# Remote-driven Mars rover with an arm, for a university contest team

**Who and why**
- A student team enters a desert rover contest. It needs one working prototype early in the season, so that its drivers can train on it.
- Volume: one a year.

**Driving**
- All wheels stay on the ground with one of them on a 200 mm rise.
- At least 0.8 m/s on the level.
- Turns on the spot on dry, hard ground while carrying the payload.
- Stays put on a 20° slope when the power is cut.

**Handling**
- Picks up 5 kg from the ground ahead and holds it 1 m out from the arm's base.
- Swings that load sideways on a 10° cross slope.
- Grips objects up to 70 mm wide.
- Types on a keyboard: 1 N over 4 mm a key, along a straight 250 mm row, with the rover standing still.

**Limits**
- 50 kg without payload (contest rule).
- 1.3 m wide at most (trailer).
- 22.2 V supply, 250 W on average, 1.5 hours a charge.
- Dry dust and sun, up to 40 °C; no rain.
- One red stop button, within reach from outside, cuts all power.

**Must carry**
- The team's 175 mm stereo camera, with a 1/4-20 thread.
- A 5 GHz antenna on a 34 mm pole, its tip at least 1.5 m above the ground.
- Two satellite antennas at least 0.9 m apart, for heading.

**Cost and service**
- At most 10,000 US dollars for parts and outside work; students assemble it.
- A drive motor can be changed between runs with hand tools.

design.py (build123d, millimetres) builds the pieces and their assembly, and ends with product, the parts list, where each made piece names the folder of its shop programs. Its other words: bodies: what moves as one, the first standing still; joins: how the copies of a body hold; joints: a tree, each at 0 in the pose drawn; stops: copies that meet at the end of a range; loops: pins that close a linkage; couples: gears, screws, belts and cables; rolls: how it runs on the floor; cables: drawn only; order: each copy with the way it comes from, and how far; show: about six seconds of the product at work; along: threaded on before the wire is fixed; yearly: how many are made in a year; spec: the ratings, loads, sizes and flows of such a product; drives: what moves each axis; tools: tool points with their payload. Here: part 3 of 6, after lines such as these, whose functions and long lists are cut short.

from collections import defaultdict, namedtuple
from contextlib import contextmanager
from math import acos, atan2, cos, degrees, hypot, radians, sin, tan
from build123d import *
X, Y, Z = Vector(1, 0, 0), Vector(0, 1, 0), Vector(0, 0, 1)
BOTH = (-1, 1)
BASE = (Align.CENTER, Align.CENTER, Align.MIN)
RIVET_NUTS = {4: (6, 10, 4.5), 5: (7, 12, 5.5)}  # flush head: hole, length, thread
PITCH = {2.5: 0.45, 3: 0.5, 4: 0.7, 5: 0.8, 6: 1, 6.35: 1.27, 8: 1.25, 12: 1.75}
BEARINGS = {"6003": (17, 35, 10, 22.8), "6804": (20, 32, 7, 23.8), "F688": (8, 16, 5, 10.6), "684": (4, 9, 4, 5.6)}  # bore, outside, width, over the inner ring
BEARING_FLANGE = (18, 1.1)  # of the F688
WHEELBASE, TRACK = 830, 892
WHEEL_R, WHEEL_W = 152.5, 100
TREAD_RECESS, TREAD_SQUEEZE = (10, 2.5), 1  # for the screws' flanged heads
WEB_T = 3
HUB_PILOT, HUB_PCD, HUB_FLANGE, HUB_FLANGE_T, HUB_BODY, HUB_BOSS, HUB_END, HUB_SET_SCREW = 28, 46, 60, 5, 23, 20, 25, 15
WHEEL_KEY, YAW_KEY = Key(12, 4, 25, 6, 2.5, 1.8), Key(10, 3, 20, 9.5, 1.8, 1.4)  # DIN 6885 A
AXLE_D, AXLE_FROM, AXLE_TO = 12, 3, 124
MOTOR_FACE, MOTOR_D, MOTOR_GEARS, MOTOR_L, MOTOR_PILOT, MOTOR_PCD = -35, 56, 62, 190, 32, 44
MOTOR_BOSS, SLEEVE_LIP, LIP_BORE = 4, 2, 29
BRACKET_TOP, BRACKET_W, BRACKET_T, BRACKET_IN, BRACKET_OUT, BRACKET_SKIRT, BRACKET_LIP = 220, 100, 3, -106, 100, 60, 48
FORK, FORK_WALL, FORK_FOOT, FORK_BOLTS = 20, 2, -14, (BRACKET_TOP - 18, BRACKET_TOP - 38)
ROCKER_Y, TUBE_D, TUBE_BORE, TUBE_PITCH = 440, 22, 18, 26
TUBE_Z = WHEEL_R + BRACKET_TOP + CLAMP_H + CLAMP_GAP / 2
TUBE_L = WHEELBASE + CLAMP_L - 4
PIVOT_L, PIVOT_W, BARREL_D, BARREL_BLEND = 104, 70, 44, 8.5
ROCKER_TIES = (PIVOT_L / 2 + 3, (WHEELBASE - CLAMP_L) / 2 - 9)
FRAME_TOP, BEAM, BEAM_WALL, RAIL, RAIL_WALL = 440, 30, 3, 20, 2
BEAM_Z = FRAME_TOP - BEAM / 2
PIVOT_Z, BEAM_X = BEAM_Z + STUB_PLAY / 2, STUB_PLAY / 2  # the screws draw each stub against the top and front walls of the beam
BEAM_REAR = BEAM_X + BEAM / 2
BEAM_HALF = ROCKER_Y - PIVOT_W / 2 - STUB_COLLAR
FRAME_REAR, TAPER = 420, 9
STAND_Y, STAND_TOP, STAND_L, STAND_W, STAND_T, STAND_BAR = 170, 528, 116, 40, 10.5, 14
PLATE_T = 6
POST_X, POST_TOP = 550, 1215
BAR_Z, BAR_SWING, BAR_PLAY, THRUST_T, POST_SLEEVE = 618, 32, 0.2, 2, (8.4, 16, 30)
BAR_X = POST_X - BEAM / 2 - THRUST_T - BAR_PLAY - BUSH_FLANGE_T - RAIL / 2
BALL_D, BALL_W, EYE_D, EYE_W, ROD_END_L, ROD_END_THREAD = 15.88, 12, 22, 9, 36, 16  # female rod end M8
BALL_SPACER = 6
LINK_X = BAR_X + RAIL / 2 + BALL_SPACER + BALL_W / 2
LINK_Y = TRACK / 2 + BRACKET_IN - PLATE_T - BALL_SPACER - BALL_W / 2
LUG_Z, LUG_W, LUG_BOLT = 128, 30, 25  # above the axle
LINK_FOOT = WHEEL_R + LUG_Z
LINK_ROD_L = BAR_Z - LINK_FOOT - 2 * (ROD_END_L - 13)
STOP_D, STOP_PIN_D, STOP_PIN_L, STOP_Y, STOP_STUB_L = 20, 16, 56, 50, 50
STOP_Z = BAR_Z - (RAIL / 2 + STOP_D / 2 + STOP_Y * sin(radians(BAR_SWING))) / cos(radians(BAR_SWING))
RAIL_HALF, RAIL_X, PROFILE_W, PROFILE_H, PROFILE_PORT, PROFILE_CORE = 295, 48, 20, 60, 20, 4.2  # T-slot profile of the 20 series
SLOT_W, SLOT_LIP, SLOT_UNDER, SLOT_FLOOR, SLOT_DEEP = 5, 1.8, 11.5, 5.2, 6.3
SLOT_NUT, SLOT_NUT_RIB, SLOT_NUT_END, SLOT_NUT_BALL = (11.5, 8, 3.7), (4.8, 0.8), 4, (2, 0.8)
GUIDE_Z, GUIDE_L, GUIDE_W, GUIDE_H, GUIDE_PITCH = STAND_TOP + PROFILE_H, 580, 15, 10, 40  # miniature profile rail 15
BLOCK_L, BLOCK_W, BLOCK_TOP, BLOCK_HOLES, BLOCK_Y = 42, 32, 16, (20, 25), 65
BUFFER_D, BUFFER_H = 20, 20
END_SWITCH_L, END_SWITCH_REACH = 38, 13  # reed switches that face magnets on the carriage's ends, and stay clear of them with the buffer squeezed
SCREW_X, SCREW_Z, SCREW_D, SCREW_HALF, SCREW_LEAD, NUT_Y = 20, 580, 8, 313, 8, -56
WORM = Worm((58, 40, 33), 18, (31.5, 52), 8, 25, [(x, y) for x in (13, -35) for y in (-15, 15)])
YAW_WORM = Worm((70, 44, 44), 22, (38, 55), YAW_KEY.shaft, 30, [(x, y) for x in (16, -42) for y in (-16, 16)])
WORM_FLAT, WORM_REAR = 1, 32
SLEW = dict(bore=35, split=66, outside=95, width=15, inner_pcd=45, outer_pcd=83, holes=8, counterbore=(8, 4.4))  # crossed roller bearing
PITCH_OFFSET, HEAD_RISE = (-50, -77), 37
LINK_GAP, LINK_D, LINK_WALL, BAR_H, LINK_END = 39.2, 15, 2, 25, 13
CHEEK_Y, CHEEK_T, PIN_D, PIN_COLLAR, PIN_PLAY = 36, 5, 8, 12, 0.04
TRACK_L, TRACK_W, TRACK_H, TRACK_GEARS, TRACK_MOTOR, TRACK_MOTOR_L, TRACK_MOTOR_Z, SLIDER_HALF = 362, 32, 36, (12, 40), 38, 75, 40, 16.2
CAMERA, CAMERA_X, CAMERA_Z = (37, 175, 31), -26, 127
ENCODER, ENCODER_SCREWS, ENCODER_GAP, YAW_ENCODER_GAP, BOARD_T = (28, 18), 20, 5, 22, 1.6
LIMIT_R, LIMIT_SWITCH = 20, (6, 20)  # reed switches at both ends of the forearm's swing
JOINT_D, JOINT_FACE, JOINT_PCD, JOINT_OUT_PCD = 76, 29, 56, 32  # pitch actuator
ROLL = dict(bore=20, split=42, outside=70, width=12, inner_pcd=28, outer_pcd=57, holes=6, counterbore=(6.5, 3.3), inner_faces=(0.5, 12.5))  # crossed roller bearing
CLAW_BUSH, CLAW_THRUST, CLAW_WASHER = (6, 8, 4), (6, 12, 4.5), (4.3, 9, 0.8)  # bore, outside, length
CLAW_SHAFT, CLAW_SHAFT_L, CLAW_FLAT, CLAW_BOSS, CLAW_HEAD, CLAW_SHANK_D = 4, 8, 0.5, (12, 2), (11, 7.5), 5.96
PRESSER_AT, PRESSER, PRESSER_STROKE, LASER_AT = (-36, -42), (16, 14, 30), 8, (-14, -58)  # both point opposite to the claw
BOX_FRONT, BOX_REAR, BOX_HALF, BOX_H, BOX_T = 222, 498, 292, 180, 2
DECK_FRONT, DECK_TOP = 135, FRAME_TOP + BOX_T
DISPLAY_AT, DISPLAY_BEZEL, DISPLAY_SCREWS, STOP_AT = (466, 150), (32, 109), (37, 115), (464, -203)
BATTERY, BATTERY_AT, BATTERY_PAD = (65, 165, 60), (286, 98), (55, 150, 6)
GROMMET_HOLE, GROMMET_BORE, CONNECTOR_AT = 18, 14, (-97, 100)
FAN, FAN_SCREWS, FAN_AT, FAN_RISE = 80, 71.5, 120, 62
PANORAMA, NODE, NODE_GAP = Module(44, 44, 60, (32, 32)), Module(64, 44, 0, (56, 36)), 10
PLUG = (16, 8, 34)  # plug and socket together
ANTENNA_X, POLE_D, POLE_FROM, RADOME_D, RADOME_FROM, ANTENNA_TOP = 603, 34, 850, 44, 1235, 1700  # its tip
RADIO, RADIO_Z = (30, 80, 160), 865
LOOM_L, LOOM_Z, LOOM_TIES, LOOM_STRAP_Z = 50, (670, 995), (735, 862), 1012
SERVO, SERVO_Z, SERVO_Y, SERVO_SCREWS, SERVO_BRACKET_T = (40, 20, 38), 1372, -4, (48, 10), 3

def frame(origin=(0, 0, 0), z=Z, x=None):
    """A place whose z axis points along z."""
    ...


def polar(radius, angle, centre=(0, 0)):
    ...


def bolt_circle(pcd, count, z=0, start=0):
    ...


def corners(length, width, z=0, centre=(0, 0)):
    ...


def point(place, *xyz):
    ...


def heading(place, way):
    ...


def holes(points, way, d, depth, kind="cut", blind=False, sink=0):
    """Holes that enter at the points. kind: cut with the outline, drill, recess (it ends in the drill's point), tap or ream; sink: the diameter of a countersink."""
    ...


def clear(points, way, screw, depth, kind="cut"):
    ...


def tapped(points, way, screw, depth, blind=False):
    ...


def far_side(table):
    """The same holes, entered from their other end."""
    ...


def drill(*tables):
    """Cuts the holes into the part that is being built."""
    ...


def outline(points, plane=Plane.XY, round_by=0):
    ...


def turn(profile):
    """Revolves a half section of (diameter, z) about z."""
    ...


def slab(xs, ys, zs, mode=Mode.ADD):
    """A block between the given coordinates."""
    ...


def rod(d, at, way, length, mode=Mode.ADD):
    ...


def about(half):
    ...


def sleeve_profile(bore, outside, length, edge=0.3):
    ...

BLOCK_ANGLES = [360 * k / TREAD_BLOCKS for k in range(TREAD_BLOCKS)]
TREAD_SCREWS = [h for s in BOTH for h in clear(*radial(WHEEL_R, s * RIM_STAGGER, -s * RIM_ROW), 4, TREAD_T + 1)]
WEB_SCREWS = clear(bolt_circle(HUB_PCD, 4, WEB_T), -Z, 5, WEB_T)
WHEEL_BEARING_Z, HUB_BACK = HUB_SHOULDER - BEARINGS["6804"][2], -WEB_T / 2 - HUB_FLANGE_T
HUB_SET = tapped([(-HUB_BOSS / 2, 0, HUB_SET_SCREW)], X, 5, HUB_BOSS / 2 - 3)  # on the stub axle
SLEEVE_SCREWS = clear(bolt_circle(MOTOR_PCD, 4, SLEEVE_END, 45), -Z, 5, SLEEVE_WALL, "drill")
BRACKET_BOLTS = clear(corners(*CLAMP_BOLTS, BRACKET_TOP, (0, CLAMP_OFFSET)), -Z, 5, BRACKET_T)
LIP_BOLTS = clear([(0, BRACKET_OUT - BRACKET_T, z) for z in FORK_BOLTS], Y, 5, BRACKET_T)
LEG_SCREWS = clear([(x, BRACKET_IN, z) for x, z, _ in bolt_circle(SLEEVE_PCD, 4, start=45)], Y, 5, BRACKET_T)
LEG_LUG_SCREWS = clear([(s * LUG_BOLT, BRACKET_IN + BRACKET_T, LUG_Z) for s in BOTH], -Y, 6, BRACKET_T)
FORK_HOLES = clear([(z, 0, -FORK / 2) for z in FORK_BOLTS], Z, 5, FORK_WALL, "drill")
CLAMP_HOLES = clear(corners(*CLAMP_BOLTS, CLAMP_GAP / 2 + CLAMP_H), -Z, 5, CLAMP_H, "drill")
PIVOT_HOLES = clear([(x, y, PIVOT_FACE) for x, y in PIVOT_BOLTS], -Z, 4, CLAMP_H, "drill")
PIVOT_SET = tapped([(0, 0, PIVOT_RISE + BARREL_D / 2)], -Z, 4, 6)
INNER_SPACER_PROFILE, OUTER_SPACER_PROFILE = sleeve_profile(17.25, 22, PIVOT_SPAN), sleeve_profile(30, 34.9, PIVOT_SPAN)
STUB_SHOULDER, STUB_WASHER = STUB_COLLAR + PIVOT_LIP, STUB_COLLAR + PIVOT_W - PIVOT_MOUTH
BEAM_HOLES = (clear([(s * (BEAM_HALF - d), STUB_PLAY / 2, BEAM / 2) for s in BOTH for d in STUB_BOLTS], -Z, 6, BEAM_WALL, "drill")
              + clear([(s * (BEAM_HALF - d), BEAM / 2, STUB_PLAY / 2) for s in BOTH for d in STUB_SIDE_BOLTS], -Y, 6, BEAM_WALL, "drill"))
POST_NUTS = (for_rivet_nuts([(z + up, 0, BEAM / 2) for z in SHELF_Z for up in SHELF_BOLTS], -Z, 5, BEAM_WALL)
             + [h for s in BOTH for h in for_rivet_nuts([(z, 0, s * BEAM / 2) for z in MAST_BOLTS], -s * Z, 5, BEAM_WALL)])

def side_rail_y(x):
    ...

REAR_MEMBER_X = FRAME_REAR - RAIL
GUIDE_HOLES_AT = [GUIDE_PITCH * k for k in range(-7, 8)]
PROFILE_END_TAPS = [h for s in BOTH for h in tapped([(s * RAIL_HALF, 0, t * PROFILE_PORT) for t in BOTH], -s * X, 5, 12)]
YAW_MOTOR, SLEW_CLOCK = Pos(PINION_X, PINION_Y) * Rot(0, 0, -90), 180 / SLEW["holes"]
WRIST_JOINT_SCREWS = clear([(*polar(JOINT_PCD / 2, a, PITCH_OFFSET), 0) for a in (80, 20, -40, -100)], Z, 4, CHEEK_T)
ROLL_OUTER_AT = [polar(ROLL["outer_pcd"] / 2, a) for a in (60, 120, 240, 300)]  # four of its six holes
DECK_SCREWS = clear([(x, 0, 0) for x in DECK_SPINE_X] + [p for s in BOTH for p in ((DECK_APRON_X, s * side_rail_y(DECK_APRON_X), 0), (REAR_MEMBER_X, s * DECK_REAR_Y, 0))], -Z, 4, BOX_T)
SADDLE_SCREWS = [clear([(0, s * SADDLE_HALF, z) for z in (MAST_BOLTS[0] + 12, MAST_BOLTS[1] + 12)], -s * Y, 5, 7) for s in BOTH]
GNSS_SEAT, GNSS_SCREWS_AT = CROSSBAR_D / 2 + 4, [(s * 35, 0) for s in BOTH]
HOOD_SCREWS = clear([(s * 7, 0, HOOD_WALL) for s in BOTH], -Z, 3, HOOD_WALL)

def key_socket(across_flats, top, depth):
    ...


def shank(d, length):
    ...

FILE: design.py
def make_set_screw(d, length):
    with BuildPart() as screw:
        turn([*shank(d, length), (d, 0), (0, 0)])
        key_socket(d / 2, 0, 0.4 * length)
    return screw.part


def make_tapping_screw(d, length):
    with BuildPart() as screw:
        turn([(0, -length), (0.2 * d, -length), (d, 0.8 * d - length), (d, 0), (1.9 * d, 0), (1.9 * d, 0.48 * d), (1.24 * d, 0.83 * d), (0, 0.83 * d)])
        for a, b in ((0.5, 0.1), (0.1, 0.5)):
            slab(about(a * d), about(b * d), (0.4 * d, d), Mode.SUBTRACT)
    return screw.part


def make_shoulder_screw(length):
    """ISO 7379, 8 mm shoulder on M6; the shoulder's end lies on z = 0."""
    with BuildPart() as screw:
        turn([*shank(6, 11), (6, 0), (PIN_D - PIN_PLAY, 0), (PIN_D - PIN_PLAY, length), (13, length), (13, length + 5), (12, length + 5.5), (0, length + 5.5)])
        key_socket(4, length + 5.5, 3.3)
    return screw.part


def make_hexagon(bore, flats, high, collar=0):
    """Nuts and standoffs; a lock nut has a collar."""
    with BuildPart() as nut:
        with BuildSketch():
            RegularPolygon(flats / 2, 6, major_radius=False)
        extrude(amount=high)
        if collar:
            turn([(0, high), (0.94 * flats, high), (0.8 * flats, collar), (0, collar)])
        rod(bore, (0, 0, 0), Z, high + collar, Mode.SUBTRACT)
    return nut.part


def make_rivet_nut(d):
    """Before it is set; its head lies flush under z = 0."""
    hole, length, threaded = RIVET_NUTS[d]
    with BuildPart() as nut:
        turn([(d + 0.6, 0), (hole + 1, 0), (hole, -0.5), (hole, 0.4 - length), (hole - 0.8, -length), (d, -length), (d, threaded - length), (d + 0.6, threaded - length)])
    return nut.part


def make_ring(bore, outside, length):
    """Washers, spacers, magnets, pins, rods and carbon tubes."""
    with BuildPart() as ring:
        turn(sleeve_profile(bore, outside, length, 0.2))
    return ring.part


def make_inner_ring(size):
    bore, _, width, shoulder = BEARINGS[size]
    with BuildPart() as ring:
        turn([(bore, 0), (shoulder, 0), (shoulder, width), (bore, width)])
    return ring.part


def make_outer_ring(size):
    """With its balls and seals."""
    _, outside, width, shoulder = BEARINGS[size]
    lip, seal = outside - (outside - shoulder) * 0.4, shoulder + 0.1
    with BuildPart() as ring:
        turn([(seal, 0.3), (lip, 0.3), (lip, 0), (outside, 0), (outside, width), (lip, width), (lip, width - 0.3), (seal, width - 0.3)])
        if size.startswith("F"):
            turn([(lip, 0), (BEARING_FLANGE[0], 0), BEARING_FLANGE, (lip, BEARING_FLANGE[1])])
    return ring.part


def make_pivot_bush():
    with BuildPart() as bush:
        turn([(PIN_D, 1), (15, 1), (15, 0), (PIN_D + 2.04, 0), (PIN_D + 2.04, -3.9), (PIN_D + 1.56, -4.5), (PIN_D, -4.5)])
        fillet(bush.edges().filter_by(GeomType.CIRCLE).group_by(Axis.Z)[-1].sort_by(SortBy.RADIUS)[0], 0.9)
        slab(about(0.09), (-15, 0), about(6), Mode.SUBTRACT)  # the joint of the rolled strip
    return bush.part


def crossed_roller_ring(size, inner):
    s, w = size["split"], size["width"]
    race = lambda d, low, high: [(d, low), (d, w / 2 - 2), (d + 4, w / 2), (d, w / 2 + 2), (d, high)]
    low, high = size.get("inner_faces", (0, w))
    turn([(size["bore"], low), *race(s - 2.1, low, high), (size["bore"], high)] if inner else [(size["outside"], 0), *race(s - 2, 0, w), (size["outside"], w)])


def counterbored(size, points, way, screw):
    """The outer ring's holes, from the floor of their counterbores on."""
    depth = size["counterbore"][1]
    return clear([Vector(p) + way * depth for p in points], way, screw, size["width"] - depth)


SLEW_INNER_TAPS = tapped(bolt_circle(SLEW["inner_pcd"], SLEW["holes"], start=SLEW_CLOCK), Z, 4, SLEW["width"])
SLEW_OUTER_SCREWS = counterbored(SLEW, bolt_circle(SLEW["outer_pcd"], SLEW["holes"], start=SLEW_CLOCK), Z, 4)
ROLL_INNER_TAPS = tapped(bolt_circle(ROLL["inner_pcd"], ROLL["holes"], 0.5, 30), Z, 3, ROLL["width"])
ROLL_OUTER_HOLES = counterbored(ROLL, bolt_circle(ROLL["outer_pcd"], ROLL["holes"], ROLL["width"]), -Z, 3)
ROLL_OUTER_SCREWS = counterbored(ROLL, [(*p, ROLL["width"]) for p in ROLL_OUTER_AT], -Z, 3)


def make_roller_ring(size, table):
    inner = table[0].kind == "tap"
    with BuildPart() as ring:
        crossed_roller_ring(size, inner)
        drill(table)
        if not inner:
            drill(holes([h.at for h in table], -table[0].way, *size["counterbore"]))
    return ring.part


def make_rod_end():
    """The ball's bore runs along y, the shank down."""
    with BuildPart() as end:
        rod(EYE_D, (0, -EYE_W / 2, 0), Y, EYE_W)
        fillet(end.edges().filter_by(GeomType.CIRCLE), 1.3)
        rod(12.5, (0, 0, -ROD_END_L), Z, ROD_END_L - 9.5)
        with BuildSketch(Plane.XY.offset(-ROD_END_L)):
            RegularPolygon(7, 6, major_radius=False)
        extrude(amount=5)
        rod(8, (0, 0, -ROD_END_L), Z, ROD_END_THREAD, Mode.SUBTRACT)
        for s in BOTH:
            rod(17.7, (0, s * EYE_W / 2, 0), -s * Y, 0.45, Mode.SUBTRACT)
        Sphere(BALL_D / 2 + 0.03, mode=Mode.SUBTRACT)
    return end.part


def make_rod_end_ball():
    with BuildPart() as ball:
        Sphere(BALL_D / 2)
        Box(BALL_D, BALL_W, BALL_D, mode=Mode.INTERSECT)
        rod(8, (0, -BALL_W / 2, 0), Y, BALL_W, Mode.SUBTRACT)
    return ball.part


def make_buffer():
    with BuildPart() as buffer:
        turn([*shank(6, 6), (6, 0), (BUFFER_D, 0), (BUFFER_D, BUFFER_H - 1), (BUFFER_D - 2, BUFFER_H), (0, BUFFER_H)])
    return buffer.part


def make_grommet(bore, hole, outside, wall):
    with BuildPart() as grommet:
        turn([(bore, -2), (outside - 1, -2), (outside, 0), (hole, 0), (hole, wall), (outside, wall), (outside - 1, wall + 2), (bore, wall + 2)])
    return grommet.part


def make_membrane_grommet(leads):
    """Its membrane is pierced for each lead, and closes on it."""
    with BuildPart() as grommet:
        add(make_grommet(GROMMET_BORE, GROMMET_HOLE, GROMMET_HOLE + 5, BOX_T))
        with BuildSketch(Plane.XY.offset(BOX_T + 1)):
            Circle(GROMMET_BORE / 2)
            for d, x, y in leads:
                with Locations((x, y)):
                    Circle(d / 2, mode=Mode.SUBTRACT)
        extrude(amount=1)
    return grommet.part


def make_end_switch():
    tip, tail = -END_SWITCH_REACH, END_SWITCH_L - END_SWITCH_REACH
    with BuildPart() as switch:
        turn([(0, tip), (8, tip), (8, PLATE_T), (13, PLATE_T), (13, PLATE_T + 3), (8, PLATE_T + 3), (8, tail), (0, tail)])
    return switch.part


def make_limit_switch():
    d, length = LIMIT_SWITCH
    with BuildPart() as switch:
        turn([(0, 0), (d, 0), (d, length), (0, length)])
        with BuildSketch(Plane.XY.offset(CHEEK_T)):
            RegularPolygon(4, 6, major_radius=False)
        extrude(amount=2.5)
    return switch.part


WHEEL_MOTOR_TAPS = tapped(bolt_circle(MOTOR_PCD, 4, start=45), -Z, 5, 10)


def make_wheel_motor():
    """Gearbox, motor, and the cap over brake and encoder; the shaft points along +z."""
    with BuildPart() as motor:
        turn([(0, -MOTOR_L), (48, -MOTOR_L), (52, 2 - MOTOR_L), (52, 33 - MOTOR_L), (51, 34 - MOTOR_L), (52, 35 - MOTOR_L), (52, -MOTOR_GEARS), (MOTOR_D, -MOTOR_GEARS), (MOTOR_D, 0),
              (MOTOR_PILOT - 0.08, 0), (MOTOR_PILOT - 0.08, MOTOR_BOSS), (AXLE_D + 0.1, MOTOR_BOSS), (AXLE_D + 0.1, -20), (16.1, -20), (16.1, -24.1), (0, -24.1)])
        drill(WHEEL_MOTOR_TAPS)
    return motor.part


def key_seat(key):
    return frame((key.shaft / 2 - key.in_shaft, 0, key.start + key.length / 2), X, Z)


def make_key(key):
    with BuildPart() as piece:
        with BuildSketch():
            SlotOverall(key.length, key.size)
        extrude(amount=key.size)
    return piece.part


def make_motor_shaft(d, out, key=None, shoulder=0, rear=0):
    """The output of a gear motor, with its keyway or flat toward +x and its collar inside the case. rear: how far a second end reaches back."""
    with BuildPart() as shaft:
        turn([(0, -24), (d + 4, -24), (d + 4, -20.1), (d - 0.02, -20.1), (d - 0.02, out - 0.4), (d - 0.8, out), (0, out)])
        if shoulder:
            rod(d + 2, (0, 0, 1.1), Z, shoulder - 1.1)
        if rear:
            rod(d - 0.02, (0, 0, 0), -Z, rear)
        if key:
            with BuildSketch(Plane(key_seat(key))):
                SlotOverall(key.length, key.size)
            extrude(amount=key.size, mode=Mode.SUBTRACT)
        else:
            slab((d / 2 - WORM_FLAT, d), about(d), (4, out), Mode.SUBTRACT)
    return shaft.part


def make_circlip(clip):
    """As it sits in its groove, with the gap toward +x."""
    r = clip.groove / 2
    with BuildPart() as ring:
        with BuildSketch():
            Circle(max(r, r + clip.width))
            Circle(min(r, r + clip.width), mode=Mode.SUBTRACT)
            with PolarLocations(r + clip.lug * 0.52, 2, -16, 32, endpoint=True):
                Circle(abs(clip.lug) * 0.48)
                Circle(1, mode=Mode.SUBTRACT)
            Rectangle(2 * r, r / 8, align=(Align.MIN, Align.CENTER), mode=Mode.SUBTRACT)
        extrude(amount=clip.thickness)
    return ring.part


WORM_TAPS, YAW_WORM_TAPS = (tapped([(*p, 0) for p in worm.screws], -Z, 4, 6) for worm in (WORM, YAW_WORM))
WORM_REAR_TAPS = tapped([(s * ENCODER_SCREWS / 2, 0, -WORM.box[2]) for s in BOTH], Z, 3, 5)


def make_worm_motor(worm, taps, two_ends=False):
    """Its face lies on z = 0, the motor toward -x."""
    (length, width, height), (can, can_length) = worm.box, worm.can
    with BuildPart() as motor:
        slab((worm.end - length, worm.end), about(width / 2), (-height, 0))
        fillet(motor.edges().filter_by(Axis.Z), 3)
        rod(can, (worm.end - length, 0, -height / 2), -X, can_length)
        fillet(motor.faces().sort_by(Axis.X)[0].edges(), 2.5)
        rod(13, (worm.end - length - can_length, 0, -height / 2), -X, 2.4)
        rod(worm.shaft + 5, (0, 0, 0), Z, 1)
        rod(worm.shaft + 0.1, (0, 0, 1), -Z, 1 + (height if two_ends else 20), Mode.SUBTRACT)
        rod(worm.shaft + 4.1, (0, 0, -20), -Z, 4.1, Mode.SUBTRACT)
        drill(taps)
    return motor.part


CLAW_MOTOR_TAPS = tapped([(s * 8.5, 0, 0) for s in BOTH], -Z, 2.5, 5)


def make_claw_motor():
    with BuildPart() as motor:
        turn([(0, -56), (19, -56), (21.9, -54), (21.9, -22), (22, -22), (22, 0), (CLAW_BOSS[0], 0), CLAW_BOSS, (CLAW_SHAFT + 0.1, CLAW_BOSS[1]), (CLAW_SHAFT + 0.1, -10), (10.1, -10), (10.1, -14.1), (0, -14.1)])
        drill(CLAW_MOTOR_TAPS)
    return motor.part


def make_claw_motor_shaft():
    with BuildPart() as shaft:
        turn([(0, -14), (10, -14), (10, -10.1), (CLAW_SHAFT, -10.1), (CLAW_SHAFT, CLAW_SHAFT_L - 0.3), (CLAW_SHAFT - 0.6, CLAW_SHAFT_L), (0, CLAW_SHAFT_L)])
        slab((CLAW_SHAFT / 2 - CLAW_FLAT, CLAW_SHAFT), about(CLAW_SHAFT), (CLAW_BOSS[1], CLAW_SHAFT_L), Mode.SUBTRACT)
    return shaft.part


def make_thrust_washer(turning):
    """The housing washer has the balls and their cage with it."""
    bore, outside, high = CLAW_THRUST
    with BuildPart() as washer:
        if turning:
            turn([(bore, high - 1.3), (outside - 0.2, high - 1.3), (outside - 0.2, high), (bore, high)])
        else:
            turn([(bore + 0.2, 0), (outside, 0), (outside, 1.3), (outside - 1, 1.3), (outside - 1, high - 1.33), (bore + 1, high - 1.33), (bore + 1, 1.3), (bore + 0.2, 1.3)])
    return washer.part


def make_lead_clip():
    """The lead runs along x."""
    with BuildPart() as clip:
        Box(12, 12, 1, align=BASE)
        Box(6, 6, 5.5, align=BASE)
        rod(3, (-3, 0, 3), X, 6, Mode.SUBTRACT)
        slab(about(3), about(1), (3, 5.5), Mode.SUBTRACT)
    return clip.part


JOINT_L = CHEEK_Y + JOINT_FACE - 4
JOINT_TAPS = tapped([(h.at.X - PITCH_OFFSET[0], PITCH_OFFSET[1] - h.at.Y, 0) for h in WRIST_JOINT_SCREWS], Z, 4, 8)
JOINT_OUTPUT_TAPS = tapped(bolt_circle(JOINT_OUT_PCD, 4, JOINT_L + 4, 45), -Z, 4, 8) + tapped([(0, 0, JOINT_L + 4)], -Z, 6, 12)


def make_pitch_case():
    with BuildPart() as case:
        turn([(0, 1.5), (18, 1.5), (18, 0), (JOINT_D - 4, 0), (JOINT_D, 2), (JOINT_D, 38), (JOINT_D - 12, 42), (JOINT_D - 12, JOINT_L), (44.1, JOINT_L), (44.1, JOINT_L - 10),
              (50.1, JOINT_L - 10), (50.1, JOINT_L - 16.1), (0, JOINT_L - 16.1)])
        drill(JOINT_TAPS)
    return case.part


def make_pitch_output():
    with BuildPart() as output:
        turn([(0, JOINT_L - 16), (50, JOINT_L - 16), (50, JOINT_L - 10.1), (44, JOINT_L - 10.1), (44, JOINT_L + 4), (0, JOINT_L + 4)])
        drill(JOINT_OUTPUT_TAPS)
    return output.part


TRACK_TAPS = [h for s in BOTH for h in tapped([(0, s * SLIDER_HALF, 0)], -s * Y, 6, 12)]
SLIDER_L, TRACK_BORE, TRACK_SLOT = 36, (26, 30), 10


def make_track_actuator(nearest, farthest):
    """Along +x from its foot pin, the motor on the +z side. The slider's pin runs from nearest to farthest, between the end switches."""
    gears_from, gears_to = TRACK_GEARS
    with BuildPart() as case:
        with BuildSketch(Plane.YZ.offset(gears_to)):
            RectangleRounded(TRACK_W, TRACK_H, 5)
        extrude(amount=TRACK_L - gears_to)
        with BuildSketch(Plane.YZ.offset(gears_from)), Locations((0, TRACK_MOTOR_Z / 2)):
            SlotCenterToCenter(TRACK_MOTOR_Z, TRACK_MOTOR + 0.6, rotation=90)
        extrude(amount=gears_to - gears_from)
        rod(TRACK_MOTOR - 1, (gears_to, 0, TRACK_MOTOR_Z), X, TRACK_MOTOR_L)
        rod(12, (gears_to + TRACK_MOTOR_L, 0, TRACK_MOTOR_Z), X, 2)
        rod(22, (0, -SLIDER_HALF, 0), Y, 2 * SLIDER_HALF)
        slab((0, gears_from), about(SLIDER_HALF), about(11))
        slab((nearest - SLIDER_L / 2, farthest + SLIDER_L / 2), about(TRACK_BORE[0] / 2), about(TRACK_BORE[1] / 2), Mode.SUBTRACT)
        slab((nearest - SLIDER_L / 2, farthest + SLIDER_L / 2), about(TRACK_W), about(TRACK_SLOT / 2), Mode.SUBTRACT)
        for s in BOTH:
            slab((gears_to + 22, TRACK_L - 18), (s * (TRACK_W / 2 - 2), s * TRACK_W), about(TRACK_SLOT / 2), Mode.SUBTRACT)
        rod(8, (gears_to, 0, 9), X, TRACK_L - gears_to - 2)  # the lead screw
        drill(holes([(0, -SLIDER_HALF, 0)], Y, PIN_D, 2 * SLIDER_HALF))
    return case.part


def make_track_slider():
    with BuildPart() as slider:
        Box(SLIDER_L, TRACK_BORE[0] - 0.2, TRACK_BORE[1] - 0.2)
        Box(20, 2 * SLIDER_HALF, TRACK_SLOT - 0.2)
        rod(8.2, (-SLIDER_L / 2, 0, 9), X, SLIDER_L, Mode.SUBTRACT)
        drill(TRACK_TAPS)
    return slider.part


def make_rail_beam():
    """Eight T-slots, three cores and two voids."""
    w, h, ports = PROFILE_W / 2, PROFILE_H / 2, (-PROFILE_PORT, 0, PROFILE_PORT)
    flank = [(0, SLOT_W / 2), (-SLOT_LIP, SLOT_W / 2), (-SLOT_LIP, SLOT_UNDER / 2), ((SLOT_UNDER - SLOT_FLOOR) / 2 - SLOT_DEEP, SLOT_UNDER / 2), (-SLOT_DEEP, SLOT_FLOOR / 2)]
    quarter = [(w - SLOT_LIP, 2.7), (6.2, 2.7), (SLOT_FLOOR / 2, SLOT_DEEP)]
    half = [(y, -z) for y, z in quarter[::-1]] + quarter
    slot, void = outline([(y, -z) for y, z in flank[::-1]] + flank), outline(half + [(-y, -z) for y, z in half])
    with BuildPart() as beam:
        with BuildSketch(Plane.YZ):
            RectangleRounded(PROFILE_W, PROFILE_H, 1.5)
            for s in BOTH:
                with Locations([Location((s * w, z), 90 - 90 * s) for z in ports] + [Location((0, s * h), 90 * s)]):
                    add(slot, mode=Mode.SUBTRACT)
                with Locations((0, s * PROFILE_PORT / 2)):
                    add(void, mode=Mode.SUBTRACT)
            with Locations([(0, z) for z in ports]):
                Circle(PROFILE_CORE / 2, mode=Mode.SUBTRACT)
        extrude(amount=RAIL_HALF, both=True)
        drill(PROFILE_END_TAPS)
    return beam.part


def make_slot_nut(d):
    """Its shoulders bear under the slot's lips on z = 0."""
    (length, width, depth), (neck, rib), (ball, out) = SLOT_NUT, SLOT_NUT_RIB, SLOT_NUT_BALL
    flank = [(neck / 2, rib), (neck / 2, 0), (width / 2, 0), (width / 2, 1.3 - depth), (width / 2 - 1.3, -depth)]
    with BuildPart() as nut:
        extrude(outline(flank + [(-y, z) for y, z in flank[::-1]], Plane.YZ.offset(-SLOT_NUT_END)), amount=length, dir=X)
        with Locations((length - SLOT_NUT_END - ball / 2 - 0.6, 0, ball / 2 - depth - out)):
            Sphere(ball / 2)  # the sprung ball, which presses on the slot's floor
        rod(d, (0, 0, rib), -Z, rib + depth, Mode.SUBTRACT)
    return nut.part


GUIDE_SCREWS = holes([(x, 0, GUIDE_H - 4.5) for x in GUIDE_HOLES_AT], -Z, 3.5, GUIDE_H - 4.5)

BLOCK_TAPS = tapped(corners(*BLOCK_HOLES, BLOCK_TOP), -Z, 3, 4.5)


def guide_section(play):
    half = [(GUIDE_W / 2 + play, 0), (GUIDE_W / 2 + play, 5.5 + play), (6.3 + play, 6.7), (GUIDE_W / 2 + play, 8 - play), (GUIDE_W / 2 + play, GUIDE_H + play)]
    return outline(half + [(-y, z) for y, z in half[::-1]], Plane.YZ)


def make_guide_rail():
    with BuildPart() as rail:
        extrude(guide_section(0), amount=GUIDE_L / 2, both=True)
        drill(GUIDE_SCREWS)
        drill(holes([h.at for h in GUIDE_SCREWS], Z, 6, 4.5))
    return rail.part


def make_guide_block():
    with BuildPart() as block:
        slab(about(BLOCK_L / 2), about(BLOCK_W / 2), (4, BLOCK_TOP))
        extrude(guide_section(0.03), amount=BLOCK_L, both=True, mode=Mode.SUBTRACT)
        drill(BLOCK_TAPS)
    return block.part


LEAD_NUT_SCREWS = clear([(s * 8, 0, -3.5) for s in BOTH], Z, 3, 3.5)


def make_lead_nut():
    with BuildPart() as nut:
        turn([(SCREW_D + 0.1, -3.5), (22, -3.5), (22, 0), (10.2, 0), (10.2, 12), (SCREW_D + 0.1, 12)])
        drill(clear(bolt_circle(16, 4, -3.5), Z, 3, 3.5))
    return nut.part


def feet(module):
    return tapped(corners(*module.screws), Z, 3, 6)


def make_board_module(module, fins):
    """A board on four tapped feet, with a row of terminals and a heat sink."""
    length, width, height, screws = module
    with BuildPart() as board:
        with Locations(corners(*screws)):
            Cylinder(3, 7, align=BASE)
        slab(about(length / 2), about(width / 2), (7, 7 + BOARD_T))
        slab((length / 2 - 12, length / 2 - 1), about(width / 2 - 10), (8, min(height, 24)))
        slab((4 - length / 2, length / 2 - 18), about(width / 2 - 8), (8, height))
        with Locations((-7, 0, height)), GridLocations(1, (width - 16) / fins, 1, fins - 1):
            Box(length - 22, (width - 16) / fins / 2, height - 12, mode=Mode.SUBTRACT)
        drill(feet(module))
    return board.part


def make_cased_module(module, boss=0):
    """A unit in its own case; a boss is a lens or a coil."""
    length, width, height, _ = module
    with BuildPart() as case:
        with BuildSketch():
            RectangleRounded(length, width, 3)
        extrude(amount=height * (0.5 if boss else 1))
        chamfer(case.faces().sort_by(Axis.Z)[-1].edges(), 1)
        if boss:
            rod(boss, (0, 0, 8), Z, height - 8)
        drill(feet(module))
    return case.part


def make_battery():
    with BuildPart() as pack:
        Box(*BATTERY, align=BASE)
        fillet(pack.edges().filter_by(Axis.Y), 4)
    return pack.part


def make_fan():
    with BuildPart() as fan:
        with BuildSketch():
            RectangleRounded(FAN, FAN, 4)
            Circle(FAN / 2 - 2, mode=Mode.SUBTRACT)
            Circle(17)
        extrude(amount=25)
        with Locations((0, 0, 12.5)), PolarLocations(27.5, 7):
            Box(24, 20, 1.2, rotation=(35, 0, 0))
        drill(holes(corners(FAN_SCREWS, FAN_SCREWS), Z, 4.3, 25))
    return fan.part


DISPLAY_TAPS = tapped(corners(*DISPLAY_SCREWS, -BOX_T), -Z, 3, 5)


def make_display():
    """The face of its frame lies on z = 0."""
    with BuildPart() as display:
        slab(about(22), about(61), (-9.2, -7.6))
        slab(about(DISPLAY_BEZEL[0] / 2), about(DISPLAY_BEZEL[1] / 2), (-7.6, 0))
        with Locations(corners(*DISPLAY_SCREWS, -7.6)):
            Cylinder(2.6, 7.6 - BOX_T, align=BASE)
        slab(about(12), about(49.5), (-0.5, 0), Mode.SUBTRACT)
        drill(DISPLAY_TAPS)
    return display.part


def make_stop_button():
    with BuildPart() as button:
        turn([(0, -14), (22, -14), (22, 0), (29.5, 0), (29.5, 8), (18, 9), (18, 15), (32, 16), (32, 22), (26, 25), (0, 26)])
    return button.part


def make_stop_contacts():
    with BuildPart() as contacts:
        turn([(22, -BOX_T), (29, -BOX_T), (29, -16), (0, -16), (0, -15), (22, -15)])
        slab(about(10), about(19), (-47, -16))
    return contacts.part


CONNECTOR_SCREWS = clear([(s * 18, 0, 4) for s in BOTH], -Z, 3, 4)


def make_arm_connector():
    with BuildPart() as connector:
        with BuildSketch():
            RectangleRounded(46, 38, 4)
        extrude(amount=4)
        slab(about(13), about(17), (4, 12))
        rod(19.5, (0, 0, 0), -Z, 14)
        drill(CONNECTOR_SCREWS)
    return connector.part


def make_power_plug():
    w, t = PLUG[0] / 2, PLUG[1] / 2
    with BuildPart() as plug:
        extrude(outline([(-w, -t), (w - 3, -t), (w, -1.5), (w, 1.5), (w - 3, t), (-w, t)]), amount=PLUG[2] / 2, both=True)
    return plug.part


def make_loom_sleeve():
    with BuildPart() as sleeve:
        with BuildSketch():
            RectangleRounded(LOOM_L, BEAM, 10)
            RectangleRounded(LOOM_L - 2, BEAM - 2, 9, mode=Mode.SUBTRACT)
        extrude(amount=LOOM_Z[1] - LOOM_Z[0])
    return sleeve.part


def make_strap(width):
    """Drawn tight round the mast post and the loom in front of it."""
    with BuildPart() as strap:
        with BuildSketch():
            for out, mode in ((1.2, Mode.ADD), (0, Mode.SUBTRACT)):
                RectangleRounded(LOOM_L + 2 * out, BEAM + 2 * out, 10 + out, mode=mode)
                with Locations((LOOM_L / 4 + BEAM / 2, 0)):
                    Rectangle(LOOM_L / 2 + BEAM + 2 * out, BEAM + 2 * out, mode=mode)
        extrude(amount=width)
    return strap.part


def make_rocker_tie():
    """Round both tubes of a rocker."""
    with BuildPart() as tie:
        with BuildSketch():
            SlotCenterToCenter(TUBE_PITCH, TUBE_D + 4)
            SlotCenterToCenter(TUBE_PITCH, TUBE_D, mode=Mode.SUBTRACT)
        extrude(amount=7.6)
    return tie.part


def make_arm_tie():
    """Round an arm rod along x and the cables on its back."""
    r = LINK_D / 2
    with BuildPart() as tie:
        with BuildSketch(Plane.YZ) as bundle:
            with BuildLine():
                ThreePointArc((-r, 0), (0, r), (r, 0))
                Polyline((r, 0), (12, -7), (8, -19), (-1, -21), (-8.5, -13), (-r, 0))
            make_face()
        extrude(offset(bundle.sketch, 1, mode=Mode.PRIVATE), amount=2, both=True)
        extrude(bundle.sketch, amount=2, both=True, mode=Mode.SUBTRACT)
    return tie.part


CAMERA_TAP = tapped([(0, 0, 0)], Z, 6.35, 8)


def make_stereo_camera():
    depth, length, height = CAMERA
    with BuildPart() as camera:
        with BuildSketch(Plane.YZ), Locations((0, height / 2)):
            RectangleRounded(length, height, 11)
        extrude(amount=depth / 2, both=True)
        chamfer(camera.faces().filter_by(Axis.X).edges(), 1.5)
        for s in BOTH:
            rod(20, (-depth / 2, s * 60, height / 2), X, 2, Mode.SUBTRACT)
        rod(9, (depth / 2, -62, height / 2), X, 24)  # its plug
        drill(CAMERA_TAP)
    return camera.part


def make_tapped_block(size, table):
    """Tilt sensor, laser and radio."""
    with BuildPart() as block:
        Box(*size, align=BASE)
        fillet(block.edges().filter_by(Axis.Z), min(size) / 6)
        drill(table)
    return block.part


SENSOR_TAPS = tapped([(s * 12, 0, 0) for s in BOTH], Z, 3, 8)
LASER, LASER_TAPS = (12, 24, 12), tapped([(0, s * 7, 0) for s in BOTH], Z, 3, 4)
RADIO_TAPS = tapped([(-RADIO[0] / 2, 0, z) for z in (40, 120)], X, 5, 10)


def make_presser_coil():
    """Its base lies on z = 0 and its plunger runs along y."""
    width, height, length = PRESSER
    with BuildPart() as coil:
        Box(width, length, height, align=BASE)
        rod(5.1, (0, -length / 2, 7.5), Y, length, Mode.SUBTRACT)
        drill(LASER_TAPS)
    return coil.part


def make_presser_plunger():
    with BuildPart() as plunger:
        rod(5, (0, -PRESSER[2] / 2 - 7, 7.5), Y, PRESSER[2] + 7 + PRESSER_STROKE)
        rod(8, (0, -PRESSER[2] / 2, 7.5), -Y, 1.5)
        rod(8, (0, PRESSER[2] / 2 + PRESSER_STROKE, 7.5), Y, 1.5)
    return plunger.part


def make_presser_tip():
    with BuildPart() as tip:
        turn([(4.6, 0), (8, 0), (8, 6), (5, 8), (0, 8), (0, 5), (4.6, 5)])
    return tip.part


POLE_TAPS = [h for s in BOTH for h in tapped([(0, s * POLE_D / 2, t.at.Z) for t in SADDLE_SCREWS[0]], -s * Y, 5, 10)]
POLE_SCREWS = clear([(-POLE_D / 2 + 2, 0, RADIO_Z + h.at.Z) for h in RADIO_TAPS], X, 5, POLE_D)


def make_antenna():
    with BuildPart() as antenna:
        turn([(0, POLE_FROM), (POLE_D, POLE_FROM), (POLE_D, RADOME_FROM - 8), (RADOME_D, RADOME_FROM), (RADOME_D, ANTENNA_TOP - 6), (RADOME_D - 12, ANTENNA_TOP), (0, ANTENNA_TOP)])
        slab((0, POLE_D / 2 + 1), about(10), (RADIO_Z, RADIO_Z + RADIO[2]))
        drill(POLE_TAPS, POLE_SCREWS, holes([h.at for h in POLE_SCREWS], -X, 10, 3))
    return antenna.part


GNSS_SCREWS = clear([(*p, 4) for p in GNSS_SCREWS_AT], -Z, 4, 4)


def make_gnss_antenna():
    with BuildPart() as antenna:
        with BuildSketch():
            RectangleRounded(60, 66, 22)
        extrude(amount=24)
        fillet(antenna.faces().sort_by(Axis.Z)[-1].edges(), 7)
        with BuildSketch():
            SlotOverall(82, 13)
        extrude(amount=4)
        drill(GNSS_SCREWS)
    return antenna.part


SERVO_EARS = clear(corners(*SERVO_SCREWS, 2.5), -Z, 3, 2.5)  # with their eyelets
SERVO_SPLINE_X, SERVO_TOP, HORN_TOP = 10, 10, 16
HORN_TAPS = tapped([(h.at.X, 0, HORN_TOP) for h in HOOD_SCREWS], -Z, 3, 4)


def make_servo():
    with BuildPart() as servo:
        slab(about(SERVO[0] / 2), about(SERVO[1] / 2), (SERVO_TOP - SERVO[2], SERVO_TOP))
        slab(about(27.5), about(9), (0, 2.5))
        rod(6.1, (SERVO_SPLINE_X, 0, SERVO_TOP), -Z, 8, Mode.SUBTRACT)
        rod(10.1, (SERVO_SPLINE_X, 0, SERVO_TOP - 8), -Z, 3.1, Mode.SUBTRACT)
        drill(SERVO_EARS)
    return servo.part


def make_servo_horn():
    with BuildPart() as horn:
        turn([(0, SERVO_TOP - 11), (10, SERVO_TOP - 11), (10, SERVO_TOP - 8.1), (6, SERVO_TOP - 8.1), (6, HORN_TOP - 4), (20, HORN_TOP - 4), (20, HORN_TOP), (0, HORN_TOP)])
        drill(HORN_TAPS)
    return horn.part


# ======== Where each copy goes, in the order of assembly

PLACES, BODIES, JOINS, STEPS, SCREWS = defaultdict(list), defaultdict(list, chassis=[]), [], [[]], {}
SCREW_STANDARDS = {"Button": "ISO7380 M", "Cap": "ISO4762 M", "Countersunk": "ISO10642 M", "Flange": "flange button screw ISO7380-2 M", "Set": "ISO4026 M", "Tapping": "TAPPING "}


def numbers(vector):
    return [round(v, 4) + 0.0 for v in vector]


def thread(d, start, end, male=True, pitch=None):
    return [{"male": male, "d": d, "pitch": pitch or PITCH[d], "from": [0, 0, start], "to": [0, 0, end]}]


def copy_of(piece, body, place):
    PLACES[piece].append(place)
    BODIES[body].append(name := f"{piece}-{len(PLACES[piece])}")
    return name


def step(names, way, travel, **more):
    """way: where it comes from, or a list of straight moves from its place outward."""
    moves = {"path": [numbers(move) for move in way]} if isinstance(way, list) else {"from": numbers(way), "travel": travel}
    STEPS[-1].append({"put": names, **(moves if STEPS[-1] else {}), **more})


def put(piece, body, place, way=None, travel=60):
    """One copy; it comes along its own z unless a way is given."""
    step([name := copy_of(piece, body, place)], heading(place, Z) if way is None else way, travel)
    return name


def put_unit(parts, way, travel=60):
    """The parts of one bought unit, each (piece, body, place)."""
    step(names := [copy_of(*part) for part in parts], way, travel)
    return names


@contextmanager
def bench(name, way, travel=100):
    """What is built aside, and then comes as one."""
    STEPS.append([])
    yield
    steps = STEPS.pop()
    STEPS[-1].append({"group": name, "steps": steps})
    step(["@" + name], way, travel)


def at_holes(piece, body, place, table, lift=0, travel=20, then=(), **more):
    """A copy at the mouth of each hole, its z pointing out; those that come the same way go in one step. then: the rest of the way out."""
    ways = defaultdict(list)
    for hole in table:
        spot = place * frame(hole.at - hole.way * lift, -hole.way)
        ways[tuple(numbers(heading(spot, Z)))].append(copy_of(piece, body, spot))
    for way, names in ways.items():
        step(names, [Vector(way) * travel, *then] if then else way, travel, **more)
    return [name for names in ways.values() for name in names]


def screws(kind, d, length, body, place, table, lift=0, nut=False, travel=0, **more):
    """Each is locked: by its lock nut, by the plastic that it cuts into, by thread lock or by a patch."""
    lock = "" if nut or kind == "Tapping" else " with thread lock" if kind == "Set" else " with nylon patch"
    piece = f"{kind} screw {'M' * (kind != 'Tapping')}{d}x{length}{lock}"
    SCREWS[piece] = {"bought": f"{SCREW_STANDARDS[kind]}{d}x{length}", "finish": "stainless steel" if kind in ("Button", "Tapping") else "blackened steel"}
    if kind == "Flange":
        SCREWS[piece].update(material="alloy steel 10.9", grams=1.3, threads=thread(d, 0, -length))
    return at_holes(piece, body, place, table, lift, travel or length + 2, **more)


def rivet_nuts(d, place, table, *walls):
    """walls: the piece that they sit in, or one for each."""
    for k, nut in enumerate(at_holes(f"Rivet nut M{d}", "chassis", place, table)):
        join("crimp", walls[k % len(walls)], nut)


def join(how, piece, *others):
    JOINS.extend([piece, other, how] for other in others)


def bearing(size, place, inner_body, outer_body, way, travel=20):
    return put_unit([(f"Bearing {size} inner ring", inner_body, place), (f"Bearing {size} outer ring", outer_body, place)], way, travel)


def worm_motor(axis, body, output, place, shaft_place):
    return put_unit([(f"{axis} motor", body, place), (f"{axis} motor shaft", output, shaft_place)], heading(place, -Z), 40)


def can_node(name, body, place, way):
    with bench(name, way):
        board = put("CAN node board", body, place * Pos(0, 0, NODE_GAP))
        at_holes("Standoff M3x10", body, place, holes(corners(*NODE.screws, NODE_GAP), Z, 3, 0))
        screws("Button", 3, 6, body, place, clear(corners(*NODE.screws, NODE_GAP + BOARD_T), -Z, 3, 0))
    return board


ORIGIN, SIDES = Location(), {-1: "left", 1: "right"}

SIDE_RAIL_PLACES = [frame((BEAM_REAR, s * side_rail_y(BEAM_REAR), FRAME_TOP - RAIL / 2), Z, (*polar(1, -s * TAPER), 0)) * Rot(90 + 90 * s, 0, 0) for s in BOTH]
BEAM_PLACE, POST_PLACE = frame((BEAM_X, 0, BEAM_Z), Z, Y), frame((POST_X, 0, 0), X, Z)
axle_beam = put("Axle beam", "chassis", BEAM_PLACE)
spine = put("Spine", "chassis", Pos(0, 0, BEAM_Z), X)
join("weld", axle_beam, spine)
under_deck = [spine]
for s, place in zip(BOTH, SIDE_RAIL_PLACES):
    rear_member = put("Rear member", "chassis", frame((REAR_MEMBER_X, 0, FRAME_TOP - RAIL / 2), -s * Z, s * Y), s * Y)
    under_deck += [put("Side rail", "chassis", place, Z), rear_member]
    join("weld", under_deck[-2], axle_beam, rear_member)
    join("weld", spine, rear_member)
    stand_post = put("Stand post", "chassis", frame((0, s * STAND_Y, 0), X, Z), Z)
    join("weld", stand_post, axle_beam, put("Stand plate", "chassis", Pos(0, s * STAND_Y, STAND_TOP - STAND_T)))
mast_post = put("Mast post", "chassis", POST_PLACE, Z)
join("weld", mast_post, spine)
bar_buffers = []
for s in BOTH:
    place = frame((POST_X, 0, STOP_Z), -X, s * Y)
    stop_stub, stop_pin = put("Stop stub", "chassis", place, s * Y), put("Stop pin", "chassis", place * Pos(STOP_Y, 0, -BEAM / 2))
    join("weld", stop_stub, mast_post, stop_pin)
    bar_buffers.append(put("Stop sleeve", "chassis", place * Pos(STOP_Y, 0, POST_X - BAR_X - RAIL / 2)))
    join("press", stop_pin, bar_buffers[-1])
rivet_nuts(4, Pos(0, 0, FRAME_TOP), DECK_SCREWS, *under_deck)
rivet_nuts(5, POST_PLACE, POST_NUTS, mast_post)

# ---- Rockers and wheels
WHEELS, LUG_PLACES = {}, {}
for s, side in SIDES.items():
    rocker, out = f"{side} rocker", s * Y
    stub = frame((0, s * BEAM_HALF, PIVOT_Z), out, Z)  # its holes go right through, so it fits either side
    put("Pivot stub", "chassis", stub, travel=90)
    screws("Button", 6, 20, "chassis", BEAM_PLACE, [h for h in BEAM_HOLES if h.at.X * s > 0])
    pivot, width = Pos(0, s * ROCKER_Y, TUBE_Z), BEARINGS["6003"][2]
    with bench(f"{side} pivot", out, 130):
        housing = put("Pivot housing", rocker, pivot * Rot(0, 0, 90 + 90 * s))
        join("press", housing, bearing("6003", stub * Pos(0, 0, STUB_SHOULDER), "chassis", rocker, out, 80)[1])
        put("Outer spacer", rocker, stub * Pos(0, 0, STUB_SHOULDER + width), travel=70)
        put("Inner spacer", "chassis", stub * Pos(0, 0, STUB_SHOULDER + width), travel=70)
        join("press", housing, bearing("6003", stub * Pos(0, 0, STUB_WASHER - width), "chassis", rocker, out)[1])
        put("Pivot circlip", rocker, stub * Pos(0, 0, STUB_WASHER))
        screws("Set", 4, 5, rocker, pivot, PIVOT_SET, OUTER_SPACER_PROFILE[2][0] / 2 + 5 - BARREL_D / 2)
    put("Washer M12", "chassis", stub * Pos(0, 0, STUB_WASHER))
    put("Lock nut M12", "chassis", stub * Pos(0, 0, STUB_WASHER + 2.5))
    tubes = []
    for t in BOTH:
        with bench(f"{side} tube {len(tubes) + 1}", -Z, 40):
            tubes.append(put("Rocker tube", rocker, pivot * frame((-TUBE_L / 2, t * TUBE_PITCH / 2, 0), X)))
            join("glue", tubes[-1], *[put("Tube plug", rocker, pivot * frame((e * TUBE_L / 2, t * TUBE_PITCH / 2, 0), -e * X), e * X, 80) for e in BOTH])
    join("clamp", housing, *tubes)
    join("clamp", put("Pivot clamp", rocker, pivot * Rot(180, 0, 0)), *tubes)
    screws("Cap", 4, 25, rocker, pivot, PIVOT_HOLES, -4.5)
    for e, end in zip(BOTH, ("front", "rear")):
        wheel = f"{end} {side} wheel"
        corner = Location((e * WHEELBASE / 2, s * TRACK / 2, WHEEL_R), (0, 0, 90 - 90 * s))
        axle, clamp = corner * frame((0, 0, 0), Y, -Z), Pos(e * WHEELBASE / 2, s * ROCKER_Y, TUBE_Z)
        for flip in (0, 180):
            join("clamp", put("Corner clamp", rocker, clamp * Rot(flip, 0, 0)), *tubes)
        with bench(f"{wheel} bracket", -Z):
            join("weld", put("Corner bracket", rocker, corner), put("Inner leg", rocker, corner, -Z))
        screws("Button", 5, 45, rocker, clamp, CLAMP_HOLES, nut=True)
        at_holes("Lock nut M5", rocker, corner, far_side(BRACKET_BOLTS))
        if end == "rear":
            LUG_PLACES[s] = frame(point(corner, 0, BRACKET_IN, LUG_Z), -out, X)
            put("Link lug", rocker, LUG_PLACES[s])
            screws("Button", 6, 10, rocker, corner, LEG_LUG_SCREWS)
        with bench(f"{wheel} drive", out, 240):
            sleeve = put("Motor sleeve", rocker, axle)
            inner_ring, outer_ring = bearing("6804", axle * Pos(0, 0, WHEEL_BEARING_Z), wheel, rocker, -out, 100)
            join("press", sleeve, outer_ring)
            join("press", put("Wheel hub", wheel, axle), inner_ring)
            put("Hub circlip", wheel, axle * frame((0, 0, WHEEL_BEARING_Z), -Z, Y), -out, 100)
            put("Bearing spacer", rocker, axle * frame((0, 0, WHEEL_BEARING_Z), -Z), -out, 100)
            with bench(f"{wheel} motor", -out, 120):
                face = axle * Pos(0, 0, MOTOR_FACE)
                motor = put_unit([("Wheel motor", rocker, face), ("Wheel motor shaft", wheel, face)], -out)
                put("Parallel key", wheel, face * key_seat(WHEEL_KEY), travel=10)
            screws("Cap", 5, 25, rocker, axle, SLEEVE_SCREWS, travel=50)
            put("Wheel axle", wheel, axle * Pos(0, 0, AXLE_FROM))
            screws("Set", 5, 5, wheel, axle, HUB_SET, (AXLE_D - 0.04) / 2 + 5 - HUB_BOSS / 2)
        screws("Button", 5, 10, rocker, corner, LEG_SCREWS, then=[-out * 130, e * X * 300])
        with bench(wheel, out, 190):
            web = axle * Pos(0, 0, -WEB_T / 2)
            join("weld", rim := put("Wheel rim", wheel, axle), put("Wheel web", wheel, web))
            blocks = []
            for angle in BLOCK_ANGLES:
                blocks.append(put("Tread block", wheel, axle * Rot(0, 0, angle), heading(axle * Rot(0, 0, angle), X), 20))
                screws("Flange", 4, 6, wheel, axle * Rot(0, 0, angle), TREAD_SCREWS, -TREAD_RECESS[1] - TREAD_SQUEEZE, travel=12)
            join("glue", rim, *blocks)
        screws("Button", 5, 10, wheel, web, WEB_SCREWS)
        with bench(f"{wheel} fork", out, 50):
            fork = corner * frame((0, BRACKET_OUT + FORK / 2, 0), Y, Z)
            join("press", put("Fork leg", rocker, fork), put("Axle bush", rocker, axle * Pos(0, 0, BRACKET_OUT), -out))
        screws("Cap", 5, 12, rocker, fork, far_side(FORK_HOLES), nut=True, travel=40)
        at_holes("Lock nut M5", rocker, corner, LIP_BOLTS, then=[-Z * 100, e * X * 300])
        bands = [copy_of("Rocker tie", rocker, pivot * frame((e * x, 0, 0), e * X, Y)) for x in ROCKER_TIES]
        STEPS[-1].append({"put": bands, "in_place": "tied"})
        for band in bands:
            join("tie", band, *tubes)
        WHEELS[wheel] = dict(on=rocker, at=corner.position, motor=motor, blocks=blocks)

# ---- Differential
BAR_PLACE = frame((BAR_X, 0, BAR_Z), X, Y)
put("Post sleeve", "chassis", frame((POST_X - BEAM / 2 + BEAM_WALL, 0, BAR_Z), X))
put("Large washer M8", "chassis", frame((POST_X - BEAM / 2, 0, BAR_Z), -X))
with bench("differential bar", -X):
    differential_bar = put("Differential bar", "differential bar", BAR_PLACE)
    join("press", differential_bar, put("Bronze bush", "differential bar", frame((BAR_X + RAIL / 2, 0, BAR_Z), -X), X))
    put("Differential pin", "chassis", frame((POST_X - BEAM / 2 - THRUST_T, 0, BAR_Z), -X))
screws("Cap", 8, 50, "chassis", ORIGIN, clear([(POST_X - BEAM / 2 + BEAM_WALL + POST_SLEEVE[2], 0, BAR_Z)], -X, 8, 0))
for s, side in SIDES.items():
    link, rocker, top, foot = f"{side} link", f"{side} rocker", Vector(LINK_X, s * LINK_Y, BAR_Z), Vector(LINK_X, s * LINK_Y, LINK_FOOT)
    put("Bar sleeve", "differential bar", frame((BAR_X - RAIL / 2 + RAIL_WALL, s * LINK_Y, BAR_Z), X))
    put("Ball spacer", rocker, frame(foot + s * Y * (BALL_W / 2 + BALL_SPACER), -s * Y))
    with bench(link, X, 40):
        put("Link rod", link, Pos((top + foot) / 2 - Z * LINK_ROD_L / 2))
        for centre, up, across, body in ((top, Z, Y, "differential bar"), (foot, -Z, X, rocker)):
            put("Jam nut M8", link, frame(centre - up * (ROD_END_L + 4), up), travel=30)
            put_unit([("Rod end", link, frame(centre, up, across)), ("Rod end ball", body, frame(centre, up, across))], up, 20)
    screws("Button", 8, 50, "differential bar", ORIGIN, clear([top + X * BALL_W / 2], -X, 8, 0), nut=True)
    put("Lock nut M8", "differential bar", frame((BAR_X - RAIL / 2, s * LINK_Y, BAR_Z), -X))
    screws("Button", 8, 35, rocker, ORIGIN, clear([foot - s * Y * BALL_W / 2], s * Y, 8, 0), nut=True)
    put("Lock nut M8", rocker, frame(foot + s * Y * (BALL_W / 2 + BALL_SPACER + PLATE_T), s * Y), [s * Y * 15, X * 120])

# ---- Electronics box
BOX = Pos(0, 0, DECK_TOP)
through_window = lambda first: [first, -X * 130, Z * 220]
